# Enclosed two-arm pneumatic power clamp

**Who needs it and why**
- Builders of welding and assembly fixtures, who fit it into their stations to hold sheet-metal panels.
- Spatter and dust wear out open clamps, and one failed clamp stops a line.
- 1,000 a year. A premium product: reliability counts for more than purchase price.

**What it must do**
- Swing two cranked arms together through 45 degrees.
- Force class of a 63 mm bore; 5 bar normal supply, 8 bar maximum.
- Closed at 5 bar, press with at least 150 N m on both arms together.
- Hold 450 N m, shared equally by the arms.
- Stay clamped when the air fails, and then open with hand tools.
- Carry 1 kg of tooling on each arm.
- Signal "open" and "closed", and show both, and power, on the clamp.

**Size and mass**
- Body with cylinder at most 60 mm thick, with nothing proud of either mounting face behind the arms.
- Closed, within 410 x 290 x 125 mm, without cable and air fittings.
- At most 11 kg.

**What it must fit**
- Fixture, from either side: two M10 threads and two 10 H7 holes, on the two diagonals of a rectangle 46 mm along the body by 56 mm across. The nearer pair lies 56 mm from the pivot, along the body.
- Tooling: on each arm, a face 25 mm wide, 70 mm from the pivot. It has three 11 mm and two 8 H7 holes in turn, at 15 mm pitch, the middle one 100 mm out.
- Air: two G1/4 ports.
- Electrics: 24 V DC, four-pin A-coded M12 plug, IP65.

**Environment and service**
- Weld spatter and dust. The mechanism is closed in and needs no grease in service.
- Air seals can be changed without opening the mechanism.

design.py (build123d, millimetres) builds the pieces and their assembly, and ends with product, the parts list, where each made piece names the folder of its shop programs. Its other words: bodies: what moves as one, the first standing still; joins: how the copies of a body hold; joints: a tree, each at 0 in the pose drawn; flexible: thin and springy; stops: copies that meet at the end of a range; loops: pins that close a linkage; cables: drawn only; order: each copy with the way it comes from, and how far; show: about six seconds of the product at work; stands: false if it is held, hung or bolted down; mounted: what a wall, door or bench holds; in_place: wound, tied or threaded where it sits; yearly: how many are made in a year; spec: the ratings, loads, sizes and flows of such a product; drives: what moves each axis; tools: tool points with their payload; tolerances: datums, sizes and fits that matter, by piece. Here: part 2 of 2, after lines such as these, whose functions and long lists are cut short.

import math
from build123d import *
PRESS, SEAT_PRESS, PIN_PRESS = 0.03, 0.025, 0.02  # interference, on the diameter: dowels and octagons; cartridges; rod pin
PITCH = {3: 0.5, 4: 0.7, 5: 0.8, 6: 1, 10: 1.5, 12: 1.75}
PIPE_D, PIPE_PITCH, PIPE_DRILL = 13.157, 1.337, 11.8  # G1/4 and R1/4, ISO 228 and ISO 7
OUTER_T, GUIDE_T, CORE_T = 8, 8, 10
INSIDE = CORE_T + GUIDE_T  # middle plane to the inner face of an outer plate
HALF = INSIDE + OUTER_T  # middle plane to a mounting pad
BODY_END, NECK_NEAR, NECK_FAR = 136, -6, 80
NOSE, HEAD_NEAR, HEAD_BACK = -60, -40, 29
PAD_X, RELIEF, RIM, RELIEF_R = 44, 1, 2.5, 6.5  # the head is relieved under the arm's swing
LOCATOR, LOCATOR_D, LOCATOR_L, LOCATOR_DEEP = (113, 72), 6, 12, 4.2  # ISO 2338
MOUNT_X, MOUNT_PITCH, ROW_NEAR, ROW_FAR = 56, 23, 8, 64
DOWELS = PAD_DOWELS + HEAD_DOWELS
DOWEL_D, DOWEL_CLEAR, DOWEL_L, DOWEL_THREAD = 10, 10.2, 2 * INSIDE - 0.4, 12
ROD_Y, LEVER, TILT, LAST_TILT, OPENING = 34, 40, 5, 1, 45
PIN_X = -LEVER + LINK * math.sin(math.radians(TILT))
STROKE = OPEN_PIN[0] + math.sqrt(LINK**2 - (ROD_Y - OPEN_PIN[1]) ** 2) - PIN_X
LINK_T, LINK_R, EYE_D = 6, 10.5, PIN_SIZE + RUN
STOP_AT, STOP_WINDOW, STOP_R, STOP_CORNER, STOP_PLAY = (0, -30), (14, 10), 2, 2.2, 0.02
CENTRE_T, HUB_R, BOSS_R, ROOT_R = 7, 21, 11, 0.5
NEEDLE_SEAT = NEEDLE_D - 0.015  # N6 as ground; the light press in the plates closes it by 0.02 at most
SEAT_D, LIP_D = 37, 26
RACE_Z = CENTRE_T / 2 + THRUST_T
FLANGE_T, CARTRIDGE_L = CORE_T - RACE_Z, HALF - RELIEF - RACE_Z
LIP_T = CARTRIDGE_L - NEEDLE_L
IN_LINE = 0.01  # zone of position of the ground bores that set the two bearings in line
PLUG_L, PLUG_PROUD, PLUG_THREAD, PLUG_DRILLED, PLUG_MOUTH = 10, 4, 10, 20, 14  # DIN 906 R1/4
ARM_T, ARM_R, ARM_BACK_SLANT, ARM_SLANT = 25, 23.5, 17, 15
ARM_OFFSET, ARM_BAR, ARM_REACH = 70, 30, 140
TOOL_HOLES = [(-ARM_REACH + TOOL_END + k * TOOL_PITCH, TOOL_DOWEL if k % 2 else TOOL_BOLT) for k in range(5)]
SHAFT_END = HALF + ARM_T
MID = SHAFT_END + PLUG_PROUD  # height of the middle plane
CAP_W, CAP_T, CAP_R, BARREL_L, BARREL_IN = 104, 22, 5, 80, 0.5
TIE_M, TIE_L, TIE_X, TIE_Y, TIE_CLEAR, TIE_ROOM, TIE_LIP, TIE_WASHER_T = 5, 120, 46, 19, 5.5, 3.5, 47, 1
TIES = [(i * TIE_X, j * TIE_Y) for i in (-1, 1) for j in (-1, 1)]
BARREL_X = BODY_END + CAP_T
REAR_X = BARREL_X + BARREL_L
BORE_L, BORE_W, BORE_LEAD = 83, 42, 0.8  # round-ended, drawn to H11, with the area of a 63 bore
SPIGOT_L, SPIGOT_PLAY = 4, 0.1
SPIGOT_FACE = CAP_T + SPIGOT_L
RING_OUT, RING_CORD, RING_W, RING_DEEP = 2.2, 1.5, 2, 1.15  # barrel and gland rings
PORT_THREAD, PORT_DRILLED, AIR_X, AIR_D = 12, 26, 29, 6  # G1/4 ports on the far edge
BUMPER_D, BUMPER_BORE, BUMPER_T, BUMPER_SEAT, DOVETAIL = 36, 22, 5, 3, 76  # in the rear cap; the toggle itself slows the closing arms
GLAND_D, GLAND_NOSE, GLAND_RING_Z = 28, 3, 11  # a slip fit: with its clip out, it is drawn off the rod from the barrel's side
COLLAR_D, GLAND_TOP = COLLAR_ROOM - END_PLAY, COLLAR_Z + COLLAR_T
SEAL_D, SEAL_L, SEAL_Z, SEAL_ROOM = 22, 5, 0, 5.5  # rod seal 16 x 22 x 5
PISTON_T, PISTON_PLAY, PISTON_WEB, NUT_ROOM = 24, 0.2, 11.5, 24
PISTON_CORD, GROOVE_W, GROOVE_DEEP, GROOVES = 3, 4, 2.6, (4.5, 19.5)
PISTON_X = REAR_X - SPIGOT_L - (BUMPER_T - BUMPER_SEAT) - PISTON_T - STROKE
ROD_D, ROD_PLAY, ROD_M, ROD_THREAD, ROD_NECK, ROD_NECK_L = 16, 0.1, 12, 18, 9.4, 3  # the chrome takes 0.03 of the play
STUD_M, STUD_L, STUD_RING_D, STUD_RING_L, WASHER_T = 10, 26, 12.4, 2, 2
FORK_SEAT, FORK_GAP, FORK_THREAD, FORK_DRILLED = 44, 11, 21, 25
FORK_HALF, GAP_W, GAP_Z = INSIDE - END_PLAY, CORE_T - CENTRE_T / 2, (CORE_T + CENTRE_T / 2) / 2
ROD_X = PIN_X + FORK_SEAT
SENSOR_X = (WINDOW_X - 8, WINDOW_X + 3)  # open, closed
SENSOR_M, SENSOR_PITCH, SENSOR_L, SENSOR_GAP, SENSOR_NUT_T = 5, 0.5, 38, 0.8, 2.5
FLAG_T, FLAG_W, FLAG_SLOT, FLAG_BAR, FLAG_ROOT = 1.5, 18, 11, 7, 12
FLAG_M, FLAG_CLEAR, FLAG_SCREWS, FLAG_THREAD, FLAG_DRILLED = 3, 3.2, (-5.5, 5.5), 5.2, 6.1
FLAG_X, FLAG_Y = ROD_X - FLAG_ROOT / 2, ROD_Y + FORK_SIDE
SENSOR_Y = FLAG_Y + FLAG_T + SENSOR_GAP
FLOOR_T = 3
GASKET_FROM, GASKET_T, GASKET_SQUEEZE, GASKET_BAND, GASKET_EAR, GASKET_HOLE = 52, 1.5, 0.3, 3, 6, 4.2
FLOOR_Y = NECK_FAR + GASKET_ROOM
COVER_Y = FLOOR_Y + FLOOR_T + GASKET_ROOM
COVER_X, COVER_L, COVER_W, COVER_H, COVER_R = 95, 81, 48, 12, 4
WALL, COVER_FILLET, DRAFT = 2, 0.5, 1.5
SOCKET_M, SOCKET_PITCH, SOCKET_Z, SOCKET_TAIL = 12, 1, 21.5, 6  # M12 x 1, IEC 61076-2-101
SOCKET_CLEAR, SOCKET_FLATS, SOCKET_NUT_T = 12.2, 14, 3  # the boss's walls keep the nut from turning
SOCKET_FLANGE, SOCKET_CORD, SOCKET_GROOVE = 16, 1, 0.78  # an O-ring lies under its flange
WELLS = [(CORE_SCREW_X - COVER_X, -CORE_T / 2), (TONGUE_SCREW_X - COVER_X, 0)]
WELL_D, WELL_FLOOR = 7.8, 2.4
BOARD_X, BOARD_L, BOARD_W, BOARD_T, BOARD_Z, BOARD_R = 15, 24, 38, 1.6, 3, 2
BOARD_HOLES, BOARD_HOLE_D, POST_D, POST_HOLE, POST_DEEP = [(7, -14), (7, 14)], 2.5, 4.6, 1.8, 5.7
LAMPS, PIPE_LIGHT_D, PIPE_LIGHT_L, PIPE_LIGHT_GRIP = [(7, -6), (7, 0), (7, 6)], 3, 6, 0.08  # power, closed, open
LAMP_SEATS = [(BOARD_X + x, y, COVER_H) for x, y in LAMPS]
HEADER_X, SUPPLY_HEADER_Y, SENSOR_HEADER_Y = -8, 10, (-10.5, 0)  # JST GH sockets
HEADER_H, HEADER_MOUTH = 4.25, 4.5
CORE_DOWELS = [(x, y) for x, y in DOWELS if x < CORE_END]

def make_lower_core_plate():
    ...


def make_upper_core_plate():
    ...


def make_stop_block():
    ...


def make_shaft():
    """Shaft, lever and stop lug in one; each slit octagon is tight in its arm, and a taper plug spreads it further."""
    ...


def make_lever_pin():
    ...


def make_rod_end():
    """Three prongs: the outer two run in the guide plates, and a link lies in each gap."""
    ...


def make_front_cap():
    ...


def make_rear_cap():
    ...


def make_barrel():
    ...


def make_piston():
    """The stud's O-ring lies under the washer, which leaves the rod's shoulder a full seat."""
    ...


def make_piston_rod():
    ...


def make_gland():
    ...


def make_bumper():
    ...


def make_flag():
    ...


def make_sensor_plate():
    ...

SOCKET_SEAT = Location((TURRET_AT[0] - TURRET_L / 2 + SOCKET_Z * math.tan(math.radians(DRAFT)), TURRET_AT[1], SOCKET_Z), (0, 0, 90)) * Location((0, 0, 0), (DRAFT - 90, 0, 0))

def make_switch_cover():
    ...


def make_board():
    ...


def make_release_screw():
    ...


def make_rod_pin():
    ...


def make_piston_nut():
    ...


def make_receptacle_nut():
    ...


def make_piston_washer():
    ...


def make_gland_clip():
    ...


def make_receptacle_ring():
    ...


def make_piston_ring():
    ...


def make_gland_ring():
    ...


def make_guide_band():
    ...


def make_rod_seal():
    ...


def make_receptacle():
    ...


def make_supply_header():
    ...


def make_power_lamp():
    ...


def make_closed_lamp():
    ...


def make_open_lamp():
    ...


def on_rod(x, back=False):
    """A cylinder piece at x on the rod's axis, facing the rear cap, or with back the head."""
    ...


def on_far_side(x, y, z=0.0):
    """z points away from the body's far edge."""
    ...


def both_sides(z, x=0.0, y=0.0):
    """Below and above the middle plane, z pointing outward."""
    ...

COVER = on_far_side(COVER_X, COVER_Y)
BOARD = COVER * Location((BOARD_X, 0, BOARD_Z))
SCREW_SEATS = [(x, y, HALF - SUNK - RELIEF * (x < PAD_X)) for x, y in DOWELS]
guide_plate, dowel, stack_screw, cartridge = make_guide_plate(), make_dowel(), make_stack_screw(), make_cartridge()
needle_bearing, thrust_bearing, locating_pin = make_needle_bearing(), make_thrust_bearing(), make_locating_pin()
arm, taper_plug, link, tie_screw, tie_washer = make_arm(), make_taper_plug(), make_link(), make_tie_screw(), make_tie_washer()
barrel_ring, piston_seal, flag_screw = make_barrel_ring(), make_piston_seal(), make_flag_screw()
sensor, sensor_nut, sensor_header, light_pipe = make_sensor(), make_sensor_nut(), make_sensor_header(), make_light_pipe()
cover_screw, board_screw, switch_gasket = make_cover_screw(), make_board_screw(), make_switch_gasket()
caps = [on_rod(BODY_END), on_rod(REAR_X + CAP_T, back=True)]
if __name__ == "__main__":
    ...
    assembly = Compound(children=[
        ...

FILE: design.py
        Location((0, 0, MID - CORE_T)) * make_lower_core_plate(),  # Lower core plate-1
        Location((0, 0, MID + CORE_T)) * make_upper_core_plate(),  # Upper core plate-1
        *[Location((x, y, MID - DOWEL_L / 2)) * dowel for x, y in DOWELS],  # Dowel
        *[both_sides(z, x, y)[side] * stack_screw for side in (0, 1) for x, y, z in SCREW_SEATS],  # Stack screw
        *[place * cartridge for place in both_sides(RACE_Z)],  # Cartridge
        *[place * needle_bearing for place in both_sides(RACE_Z + LIP_T)],  # Needle bearing
        *[place * thrust_bearing for place in both_sides(CENTRE_T / 2)],  # Thrust bearing
        *[place * locating_pin for place in both_sides(INSIDE + LOCATOR_DEEP - LOCATOR_L, *LOCATOR)],  # Locating pin
        Location((NOSE, ROD_Y, MID + CORE_T / 2), (0, -90, 0)) * make_release_screw(),  # Release screw-1
        Location((*STOP_AT, MID)) * make_stop_block(),  # Stop block-1
        Location((0, 0, MID)) * make_shaft(),  # Shaft-1
        *[Location((0, 0, MID + z)) * arm for z in (-SHAFT_END, HALF)],  # Arm
        *[place * taper_plug for place in both_sides(SHAFT_END + PLUG_PROUD)],  # Taper plug
        *[Location((-LEVER, 0, MID + z - LINK_T / 2), (0, 0, 90 - TILT)) * link for z in (-GAP_Z, GAP_Z)],  # Link
        Location((-LEVER, 0, MID)) * make_lever_pin(),  # Lever pin-1
        Location((PIN_X, ROD_Y, MID)) * make_rod_pin(),  # Rod pin-1
        Location((PIN_X, ROD_Y, MID)) * make_rod_end(),  # Rod end-1
        on_rod(ROD_X) * make_piston_rod(),  # Piston rod-1
        on_rod(PISTON_X) * make_piston(),  # Piston-1
        on_rod(PISTON_X + PISTON_WEB - STUD_RING_L / 2) * make_piston_ring(),  # Piston ring-1
        on_rod(PISTON_X + PISTON_WEB) * make_piston_washer(),  # Piston washer-1
        on_rod(PISTON_X + PISTON_WEB + WASHER_T) * make_piston_nut(),  # Piston nut-1
        *[on_rod(PISTON_X + z) * piston_seal for z in GROOVES],  # Piston seal
        on_rod(PISTON_X + PISTON_T / 2) * make_guide_band(),  # Guide band-1
        caps[0] * make_front_cap(),  # Front cap-1
        caps[1] * make_rear_cap(),  # Rear cap-1
        on_rod(BARREL_X) * make_barrel(),  # Barrel-1
        on_rod(BODY_END) * make_gland(),  # Gland-1
        on_rod(BODY_END + GLAND_RING_Z) * make_gland_ring(),  # Gland ring-1
        on_rod(BODY_END + SEAL_Z) * make_rod_seal(),  # Rod seal-1
        on_rod(BODY_END + GLAND_TOP) * make_gland_clip(),  # Gland clip-1
        caps[1] * Location((0, 0, SPIGOT_FACE - BUMPER_SEAT)) * make_bumper(),  # Bumper-1
        *[place * Location((0, 0, CAP_T - RING_DEEP / 2)) * barrel_ring for place in caps],  # Barrel ring
        *[on_rod(REAR_X + CAP_T) * Location(at) * tie_washer for at in TIES],  # Tie washer
        *[on_rod(REAR_X + CAP_T + TIE_WASHER_T) * Location(at) * tie_screw for at in TIES],  # Tie screw
        on_far_side(FLAG_X, FLAG_Y) * make_flag(),  # Flag-1
        *[on_far_side(FLAG_X, FLAG_Y + FLAG_T, z) * flag_screw for z in FLAG_SCREWS],  # Flag screw
        *[on_far_side(COVER_X, y - GASKET_SQUEEZE / 2) * switch_gasket for y in (NECK_FAR, FLOOR_Y + FLOOR_T)],  # Switch gasket
        on_far_side(COVER_X, FLOOR_Y) * make_sensor_plate(),  # Sensor plate-1
        *[on_far_side(x, SENSOR_Y) * sensor for x in SENSOR_X],  # Sensor
        *[on_far_side(x, FLOOR_Y - SENSOR_NUT_T) * sensor_nut for x in SENSOR_X],  # Sensor nut
        COVER * make_switch_cover(),  # Switch cover-1
        COVER * SOCKET_SEAT * make_receptacle(),  # Receptacle-1
        COVER * SOCKET_SEAT * Location((0, 0, SOCKET_GROOVE / 2)) * make_receptacle_ring(),  # Receptacle ring-1
        COVER * SOCKET_SEAT * Location((0, 0, -WALL - SOCKET_NUT_T), (0, 0, 30)) * make_receptacle_nut(),  # Receptacle nut-1
        *[COVER * Location(at) * light_pipe for at in LAMP_SEATS],  # Light pipe
        *[COVER * Location((x, y, WELL_FLOOR)) * cover_screw for x, y in WELLS],  # Cover screw
        BOARD * make_board(),  # Board-1
        BOARD * Location((HEADER_X, SUPPLY_HEADER_Y, BOARD_T)) * make_supply_header(),  # Supply header-1
        *[BOARD * Location((HEADER_X, y, BOARD_T)) * sensor_header for y in SENSOR_HEADER_Y],  # Sensor header
        BOARD * Location((*LAMPS[0], BOARD_T)) * make_power_lamp(),  # Power lamp-1
        BOARD * Location((*LAMPS[1], BOARD_T)) * make_closed_lamp(),  # Closed lamp-1
        BOARD * Location((*LAMPS[2], BOARD_T)) * make_open_lamp(),  # Open lamp-1
        *[BOARD * Location((x, y, 0), (180, 0, 0)) * board_screw for x, y in BOARD_HOLES],  # Board screw
    ])


def copies(name, first, last=None):
    return [f"{name}-{k}" for k in (range(first, last + 1) if last else range(1, first + 1))]


def put(names, way, travel):
    return {"put": [names] if isinstance(names, str) else names, "from": way, "travel": travel}


def made(folder, material, finish, **more):
    return {"folder": folder, "material": material, "finish": finish, **more}


def thread(male, d, pitch, start, end):
    return {"male": male, "d": d, "pitch": pitch, "from": start, "to": end}


def lead(d, *way):
    """A cable through (point, direction) pairs in the cover's frame."""
    return {"d": d, "finish": "black rubber", "through": [["body", list((COVER * Location(at)).position), [u, w, -v]] for at, (u, v, w) in way]}


def side_unit(name, outer, k, out):
    inward = [-v for v in out]
    return {"group": name, "steps": [{"put": [f"Guide plate-{k}"]}, put(f"Cartridge-{k}", inward, 25), put(f"Locating pin-{k}", out, 15), put(outer, out, 20), put(f"Needle bearing-{k}", out, 25)]}


UP, DOWN, FRONT, REAR, FAR, NEAR = [0, 0, 1], [0, 0, -1], [-1, 0, 0], [1, 0, 0], [0, 1, 0], [0, -1, 0]
GOLD, BLACK = "#d2b040 anodised aluminium", "#2b2b30 anodised aluminium"
COUNT = len(DOWELS)
SOLDERED = ["Supply header-1", *copies("Sensor header", 2), "Power lamp-1", "Closed lamp-1", "Open lamp-1"]
IN_CORE, IN_TONGUE = ([f"Dowel-{k}" for k, at in enumerate(DOWELS, 1) if (at in CORE_DOWELS) == core] for core in (True, False))
AREA = BORE_W * (BORE_L - BORE_W) + math.pi * BORE_W**2 / 4
WIRE_Z, WIRE_X, SENSOR_TAIL = BOARD_Z + BOARD_T + HEADER_H / 2, BOARD_X + HEADER_X - HEADER_MOUTH, SENSOR_Y + SENSOR_L - COVER_Y
LOOP_Z = SENSOR_TAIL + 6.5
OPEN_X, CLOSED_X = (x - COVER_X for x in SENSOR_X)
SOCKET_END = tuple((SOCKET_SEAT * Location((0, 0, -SOCKET_TAIL))).position)

product = {
    "name": "Enclosed pneumatic toggle clamp, 63 mm bore, two arms",
    "yearly": 1000,
    "pieces": {
        "Lower outer plate": made("lower_outer_plate", "alloy steel 42CrMo4", "blackened steel"),
        "Upper outer plate": made("upper_outer_plate", "alloy steel 42CrMo4", "blackened steel"),
        "Guide plate": made("guide_plate", "alloy steel 42CrMo4", "blackened steel"),
        "Lower core plate": made("lower_core_plate", "aluminium 6061-T6", BLACK),
        "Upper core plate": made("upper_core_plate", "aluminium 6061-T6", BLACK),
        "Dowel": made("dowel", "alloy steel 42CrMo4", "steel"),
        "Cartridge": made("cartridge", "case-hardening steel 16MnCr5", "steel"),
        "Stop block": made("stop_block", "tool steel O1", "steel"),
        "Shaft": made("shaft", "case-hardening steel 16MnCr5", "blackened steel"),
        "Arm": made("arm", "steel C45", "#ee7418 paint"),  # tool face, tip and hub are masked and stay bare
        "Link": made("link", "alloy steel 42CrMo4", "steel"),
        "Lever pin": made("lever_pin", "case-hardening steel 16MnCr5", "steel"),
        "Rod end": made("rod_end", "case-hardening steel 16MnCr5", "steel", threads=[thread(False, ROD_M, PITCH[ROD_M], [FORK_SEAT, 0, 0], [FORK_SEAT - FORK_THREAD, 0, 0])]),
        "Piston rod": made("piston_rod", "steel C45", "chrome", threads=[thread(True, ROD_M, PITCH[ROD_M], [0, 0, -ROD_NECK_L], [0, 0, -ROD_THREAD])]),
        "Piston": made("piston", "aluminium 6061-T6", "aluminium"),
        "Front cap": made("front_cap", "aluminium 6061-T6", GOLD),
        "Rear cap": made("rear_cap", "aluminium 6061-T6", GOLD),
        "Barrel": made("barrel", "aluminium 6063-T6", BLACK),
        "Gland": made("gland", "phosphor bronze", "bronze"),
        "Bumper": made("bumper", "rubber NBR", "black rubber"),
        "Flag": made("flag", "steel DC01", "zinc steel"),
        "Sensor plate": made("sensor_plate", "aluminium 5052-H32", BLACK),
        "Switch gasket": made("switch_gasket", "rubber NBR", "black rubber"),  # 40 Shore A, so that the plastic cover squeezes it all round from its two screws
        "Switch cover": made("switch_cover", "PA6-GF30", "#2b2b30 plastic"),
        "Board": made("board", "FR4", "green plastic"),
        # Grease and thread-locking compound are not listed: medium compound locks the stack, tie, cover and flag screws and the taper plugs
        #   and seals the sensors' threads, and strong compound locks the rod in the rod end
        "Stack screw": {"bought": "ISO10642 M6x16", "finish": "steel"},
        "Tie screw": {"bought": "ISO4762 M5x120", "finish": "blackened steel"},
        "Tie washer": {"bought": "ISO7089 M5", "finish": "blackened steel"},
        "Cover screw": {"bought": "ISO4762 M4x14", "finish": "blackened steel"},
        "Flag screw": {"bought": "ISO7380 M3x6"},
        "Release screw": {"bought": "ISO7380 M5x8"},
        "Locating pin": {"bought": "ISO2338 6x12"},
        "Rod pin": {"bought": "hardened and ground dowel pin, ISO 8734 type A, 12 m6 x 35", "material": "bearing steel 100Cr6", "finish": "steel", "grams": 31},
        "Board screw": {"bought": "TAPPING 2.2x6.5"},
        "Piston nut": {"bought": "ISO7040 M10"},
        "Piston washer": {"bought": "ISO7089 M10"},
        "Sensor nut": {"bought": "ISO4035 M5x0.5"},
        "Receptacle ring": {"bought": "ORING 12x1"},
        "Piston ring": {"bought": "ORING 10x1.5"},
        "Gland ring": {"bought": "ORING 25x1.5"},
        "Gland clip": {"bought": "internal circlip DIN 472, 32 x 1.2", "material": "spring steel", "finish": "blackened steel", "grams": 2.5, "flexible": True},
        "Barrel ring": {"bought": "O-ring NBR, 1.5 cord, 70 bore, laid oval", "material": "rubber NBR", "finish": "black rubber", "grams": 0.5},
        "Piston seal": {"bought": "O-ring NBR, 3 cord, 62 bore, laid oval", "material": "rubber NBR", "finish": "black rubber", "grams": 1.8},
        "Rod seal": {"bought": "U-cup rod seal 16 x 22 x 5, polyurethane", "material": "TPU", "finish": "#1f7a8c plastic", "grams": 0.9},
        "Guide band": {"bought": "PTFE guide strip, 1.5 thick", "material": "PTFE", "finish": "#6b4a2e plastic", "grams": 4, "flexible": True},
        "Needle bearing": {"bought": "drawn-cup needle bearing with a lip seal, HK2518-RS, 25 x 32 x 18", "material": "bearing steel 100Cr6", "finish": "steel", "grams": 29},
        "Thrust bearing": {"bought": "needle thrust bearing AXK2542, 25 x 42 x 2", "material": "bearing steel 100Cr6", "finish": "steel", "grams": 7},
        "Taper plug": {"bought": "taper screw plug with hexagon socket, DIN 906 R1/4", "material": "alloy steel 42CrMo4", "finish": "steel", "grams": 8,
                       "threads": [thread(True, PIPE_D, PIPE_PITCH, [0, 0, 0], [0, 0, -PLUG_L])]},
        "Sensor": {"bought": "inductive sensor M5 x 0.5, 38 long, PNP, short-circuit proof, 24 V 10 mA, range 1.5 mm", "material": "stainless steel 303", "finish": "stainless steel", "grams": 5,
                   "threads": [thread(True, SENSOR_M, SENSOR_PITCH, [0, 0, 0], [0, 0, SENSOR_L])]},
        "Receptacle": {"bought": "M12 panel connector, A-coded, 4 pins, IP67, 24 V 4 A", "material": "brass C360", "finish": "nickel", "grams": 12,
                       "threads": [thread(True, SOCKET_M, SOCKET_PITCH, [0, 0, 0], [0, 0, -SOCKET_TAIL])]},
        "Receptacle nut": {"bought": "lock nut M12 x 1, 14 across flats, sold with the panel connector", "material": "brass C360", "finish": "nickel", "grams": 1.5,
                           "threads": [thread(False, SOCKET_M, SOCKET_PITCH, [0, 0, 0], [0, 0, SOCKET_NUT_T])]},
        "Light pipe": {"bought": "press-in light pipe with a smooth, sealing shank, 3 mm", "material": "PC", "finish": "clear", "grams": 0.1},
        "Supply header": {"bought": "JST GH connector, 4 pins, side entry, 1 A", "material": "PA6", "finish": "white plastic", "grams": 0.3},
        "Sensor header": {"bought": "JST GH connector, 3 pins, side entry, 1 A", "material": "PA6", "finish": "white plastic", "grams": 0.2},
        "Power lamp": {"bought": "green LED, size 0805, 2 x 1.25 x 0.8", "material": "PC", "finish": "#3cc060 plastic", "grams": 0.01},
        "Closed lamp": {"bought": "yellow LED, size 0805, 2 x 1.25 x 0.8", "material": "PC", "finish": "#f0c830 plastic", "grams": 0.01},
        "Open lamp": {"bought": "red LED, size 0805, 2 x 1.25 x 0.8", "material": "PC", "finish": "#d83028 plastic", "grams": 0.01},
    },
    # The core's five dowels set the guide plates to each other: their holes are jig-ground with the seat, and a cartridge's bore with its outside, each in one holding
    "tolerances": {
        "Guide plate": {"datums": [[PAD_X, ROW_NEAR, 0], [0, 0, GUIDE_T / 2], [*CORE_DOWELS[0], GUIDE_T / 2]],
                        "features": [{"at": [x, y, GUIDE_T / 2], "position": IN_LINE} for x, y in [(0, 0), *CORE_DOWELS]]},
        "Cartridge": {"datums": [[SEAT_D / 2, 0, 0], [(SEAT_D + SEAT_PRESS) / 2, 0, CARTRIDGE_L / 2]],
                      "features": [{"at": [NEEDLE_SEAT / 2, 0, CARTRIDGE_L / 2], "position": IN_LINE}]},
    },
    "bodies": {
        "body": ["Lower outer plate-1"],
        "piston": ["Piston-1", "Piston rod-1", "Piston ring-1", "Piston washer-1", "Piston nut-1", *copies("Piston seal", 2), "Guide band-1", "Rod end-1", "Rod pin-1", "Flag-1", *copies("Flag screw", 2)],
        "lower link": ["Link-1"],
        "upper link": ["Link-2"],
        "arms": ["Shaft-1", "Lever pin-1", *copies("Arm", 2), *copies("Taper plug", 2)],
    },
    "joins": [
        *[[dowel, plate, "press"] for dowel in copies("Dowel", COUNT) for plate in copies("Guide plate", 2)],
        [IN_TONGUE[0], "Front cap-1", "press"],  # the tongue's other dowel stands in its slot
        *[[f"{inner}-{k}", plate, "press"] for inner in ("Cartridge", "Locating pin") for k, outer in ((1, "Lower outer plate-1"), (2, "Upper outer plate-1")) for plate in (outer, f"Guide plate-{k}")],
        *[[f"Cartridge-{k}", f"Needle bearing-{k}", "press"] for k in (1, 2)],
        ["Lever pin-1", "Shaft-1", "press"],
        ["Rod pin-1", "Rod end-1", "press"],
        # Each arm is pressed on to its shoulder without backlash; the taper plug, at 40 N m, then spreads the octagon's slit part in it
        *[[arm, "Shaft-1", "press"] for arm in copies("Arm", 2)],
        # The bumper is squeezed into a dovetail, which holds it by its shape
        ["Bumper-1", "Rear cap-1", "press"],
        *[[pipe, "Switch cover-1", "press"] for pipe in copies("Light pipe", 3)],
        *[[part, "Board-1", "solder"] for part in SOLDERED],
    ],
    "joints": [
        # Play and spring take up the 0.12 mm that the links have still to rise with the lug on its stop, so the rod end runs 2.4 mm on to the nib, which takes the thrust;
        #   at 8 bar the bumper gives 1.5 degrees more of opening. The range leaves both out
        {"name": "piston", "type": "slide", "on": "body", "moves": "piston", "at": [PIN_X, ROD_Y, MID], "axis": REAR, "range": [0, STROKE]},
        {"name": "arms", "type": "hinge", "on": "body", "moves": "arms", "at": [0, 0, MID], "axis": DOWN, "range": [0, OPENING]},
        {"name": "lower link", "type": "hinge", "on": "piston", "moves": "lower link", "at": [PIN_X, ROD_Y, MID], "axis": DOWN},
        {"name": "upper link", "type": "hinge", "on": "piston", "moves": "upper link", "at": [PIN_X, ROD_Y, MID], "axis": DOWN},
    ],
    "loops": [{"between": [link, "arms"], "at": [-LEVER, 0, MID], "axis": UP} for link in ("lower link", "upper link")],
    "stops": [{"joint": "piston", "at": 0, "between": ["Shaft-1", "Stop block-1"]}, {"joint": "piston", "at": STROKE, "between": ["Piston-1", "Bumper-1"]}],
    "drives": [{"joint": "piston", "by": ["Barrel-1", "Piston-1"], "rated": round(0.5 * AREA), "peak": round(0.8 * AREA), "speed": 80, "brake": False}],  # closing, at 5 and 8 bar; 6% less to open
    "tools": [{"on": arm, "at": [-ARM_OFFSET, TOOL_HOLES[2][0], MID + side * (HALF + ARM_T / 2)], "payload_kg": 1} for arm, side in (("Arm-1", -1), ("Arm-2", 1))],  # tooling, an estimate
    # Air: 2 to 8 bar from the fixture's 5/2 valve; the rear port closes the arms, the front port opens them.
    #   That valve, its flow controls and the stop circuit belong to the fixture; the clamp has no motor, brake or fan.
    # 24 V DC, 50 mA, from the fused sensor supply of the fixture's controller: M12 pin 1 plus, pin 3 minus; the four-core lead to J1, then a diode against reversed leads.
    # Closed sensor, 10 mA: three-core lead to J2, yellow lamp, M12 pin 4 to the controller's input.
    # Open sensor, 10 mA: three-core lead to J3, red lamp, M12 pin 2 to the controller's input.
    # Both sensor leads lie in a loop, long enough to unplug them with the cover lifted.
    "cables": [
        lead(2.4, (SOCKET_END, (1, 0, 0)), ((SOCKET_END[0] + 7.5, SUPPLY_HEADER_Y, 14), (0, 0, -1)), ((SOCKET_END[0] + 15, SUPPLY_HEADER_Y, WIRE_Z), (1, 0, 0)), ((WIRE_X, SUPPLY_HEADER_Y, WIRE_Z), (1, 0, 0))),
        lead(2, ((CLOSED_X, 0, SENSOR_TAIL), (0, 0, 1)), ((CLOSED_X, 6.5, LOOP_Z), (0, 1, 0)), ((CLOSED_X - 6.5, 13, LOOP_Z), (-1, 0, 0)), ((CLOSED_X - 13, 6.5, LOOP_Z), (0, -1, 0)),
             ((CLOSED_X - 6.5, 0, LOOP_Z), (1, 0, 0)), ((WIRE_X, SENSOR_HEADER_Y[1], WIRE_Z), (1, 0, 0))),
        lead(2, ((OPEN_X, 0, SENSOR_TAIL), (0, 0, 1)), ((OPEN_X, -6.5, LOOP_Z), (0, -1, 0)), ((OPEN_X, -13, LOOP_Z), (0, -1, 0)), ((OPEN_X + 6.5, -19.5, LOOP_Z), (1, 0, 0)),
             ((OPEN_X + 16.5, -15, WIRE_Z), (0.7, 0.7, 0)), ((WIRE_X, SENSOR_HEADER_Y[0], WIRE_Z), (1, 0, 0))),
    ],
    "order": [
        side_unit("lower side", "Lower outer plate-1", 1, DOWN),
        side_unit("upper side", "Upper outer plate-1", 2, UP),
        {"group": "linkage", "steps": [
            {"put": ["Rod end-1"]},
            put("Piston rod-1", REAR, 30),  # 50 N m
            put("Flag-1", FAR, 6),
            put(copies("Flag screw", 2), FAR, 12),
            put(copies("Link", 2), NEAR, 30),
            put("Rod pin-1", UP, 40),
            put("Shaft-1", NEAR, 45),
            put("Lever pin-1", UP, 25),
        ]},
        {"group": "sealed gland", "steps": [{"put": ["Gland-1"]}, put("Gland ring-1", FRONT, 25), put("Rod seal-1", FRONT, 15)]},
        {"group": "sealed piston", "steps": [
            {"put": ["Piston-1"]},
            put("Piston seal-1", FRONT, 10),
            put("Piston seal-2", REAR, 10),
            {"put": ["Guide band-1"], "in_place": "wound"},
        ]},
        {"group": "rear end", "steps": [{"put": ["Rear cap-1"]}, put(["Bumper-1", "Barrel ring-2"], FRONT, 15)]},
        # The sensors are set to a gauge and locked on the bench; each nut goes on over its sensor's face
        {"group": "sensors", "steps": [{"put": ["Sensor plate-1"]}, put(copies("Sensor", 2), FAR, 40), put(copies("Sensor nut", 2), NEAR, 40)]},
        {"group": "switch", "steps": [
            {"group": "fitted board", "steps": [{"put": ["Board-1"]}, put(SOLDERED, FAR, 10)]},
            {"put": ["Switch cover-1"]},
            put("Receptacle nut-1", NEAR, 35),
            {"group": "sealed receptacle", "steps": [{"put": ["Receptacle-1"]}, put("Receptacle ring-1", REAR, 10)]},
            put("@sealed receptacle", FRONT, 12),
            put(copies("Light pipe", 3), FAR, 12),
            put("@fitted board", NEAR, 15),
            put(copies("Board screw", 2), NEAR, 12),
        ]},
        {"put": ["@lower side"]},
        put(IN_CORE, UP, 20),
        put(["Lower core plate-1", "Thrust bearing-1", "Stop block-1"], UP, 40),  # grease holds the thrust bearing on its race, and the shaft's lead-in centres it
        put("@linkage", UP, 90),  # held by shaft and rod
        put(["Upper core plate-1", "Thrust bearing-2"], UP, 60),
        put("Front cap-1", REAR, 90),
        put(IN_TONGUE, UP, 40),
        put("@upper side", UP, 60),
        put(copies("Stack screw", COUNT), DOWN, 25),
        put(copies("Stack screw", COUNT + 1, 2 * COUNT), UP, 25),
        put("Release screw-1", FRONT, 12),
        put("@sealed gland", REAR, 65),
        put(["Gland clip-1", "Barrel ring-1"], REAR, 40),
        put("@sealed piston", REAR, 30),
        put("Piston ring-1", REAR, 20),
        put("Barrel-1", REAR, 45),
        put("Piston washer-1", REAR, 70),
        put("Piston nut-1", REAR, 70),  # 25 N m, with the piston in the seated barrel and the rod end in its slots, which clock the two to each other
        put("@rear end", REAR, 15),
        put(copies("Tie washer", 4), REAR, 5),
        put(copies("Tie screw", 4), REAR, TIE_L + 5),
        put("Arm-1", DOWN, 30),
        put("Arm-2", UP, 30),
        put("Taper plug-1", DOWN, 20),
        put("Taper plug-2", UP, 20),
        put("Switch gasket-1", FAR, 10),
        put("@sensors", FAR, 40),
        put("Switch gasket-2", FAR, 10),
        put("@switch", FAR, 20),
        put(copies("Cover screw", 2), FAR, 25),  # 0.25 N m, about one turn after the gaskets touch
    ],
    "show": [{"move": {"piston": STROKE}, "seconds": 1}, {"move": {"piston": 0}, "seconds": 1}, {"light": True, "seconds": 1},
             {"move": {"piston": STROKE}, "seconds": 1}, {"move": {"piston": 0}, "seconds": 1}, {"light": True, "seconds": 1}],
    "stands": False,
    "mounted": ["Lower outer plate-1"],
    "spec": {
        "grams": 9000,
        "volts": 24,
        "ip": 65,  # of the switch, an estimate
        "mates": [["Front cap-1", "G1/4"], ["Rear cap-1", "G1/4"], ["Lower outer plate-1", "M10"], ["Upper outer plate-1", "M10"]],
        "loads": [{"in": "Barrel-1", "bar": 8}, {"joint": "arms", "newton_metres": 450}],
        # At 5 bar the piston gives 1,550 N, and its seals take 200. With 0.13 of friction at the slide and at both pins, that is 200 N m where the lug meets its stop
        #   and 275 at the nib. The tooling is shimmed about 0.4 proud, so that the work takes this torque and the lug does not; shims also make up for wear.
        # Without air the toggle stays locked: that needs a friction of 0.065 at the lug's stop and 0.013 at the nib. It ends short of centre, so that the smaller return force still frees it.
        # A toggle clamps only in its last degree, so no torque is stated for the whole travel
        "work": [{"drive": "piston", "by": "fluid", "out": "arms", "travel": OPENING, "rated": round(0.5 * AREA)}],
        "flows": [{"of": "air", "bar": 8, "in": [x, ROD_Y + CAP_W / 2 - 2, MID], "out": [inside, ROD_Y + AIR_X, MID], "bore": 5}
                  for x, inside in ((BODY_END + CAP_T / 2, BARREL_X + SPIGOT_L + 1), (REAR_X + CAP_T / 2, REAR_X - SPIGOT_L - 1))],
    },
}
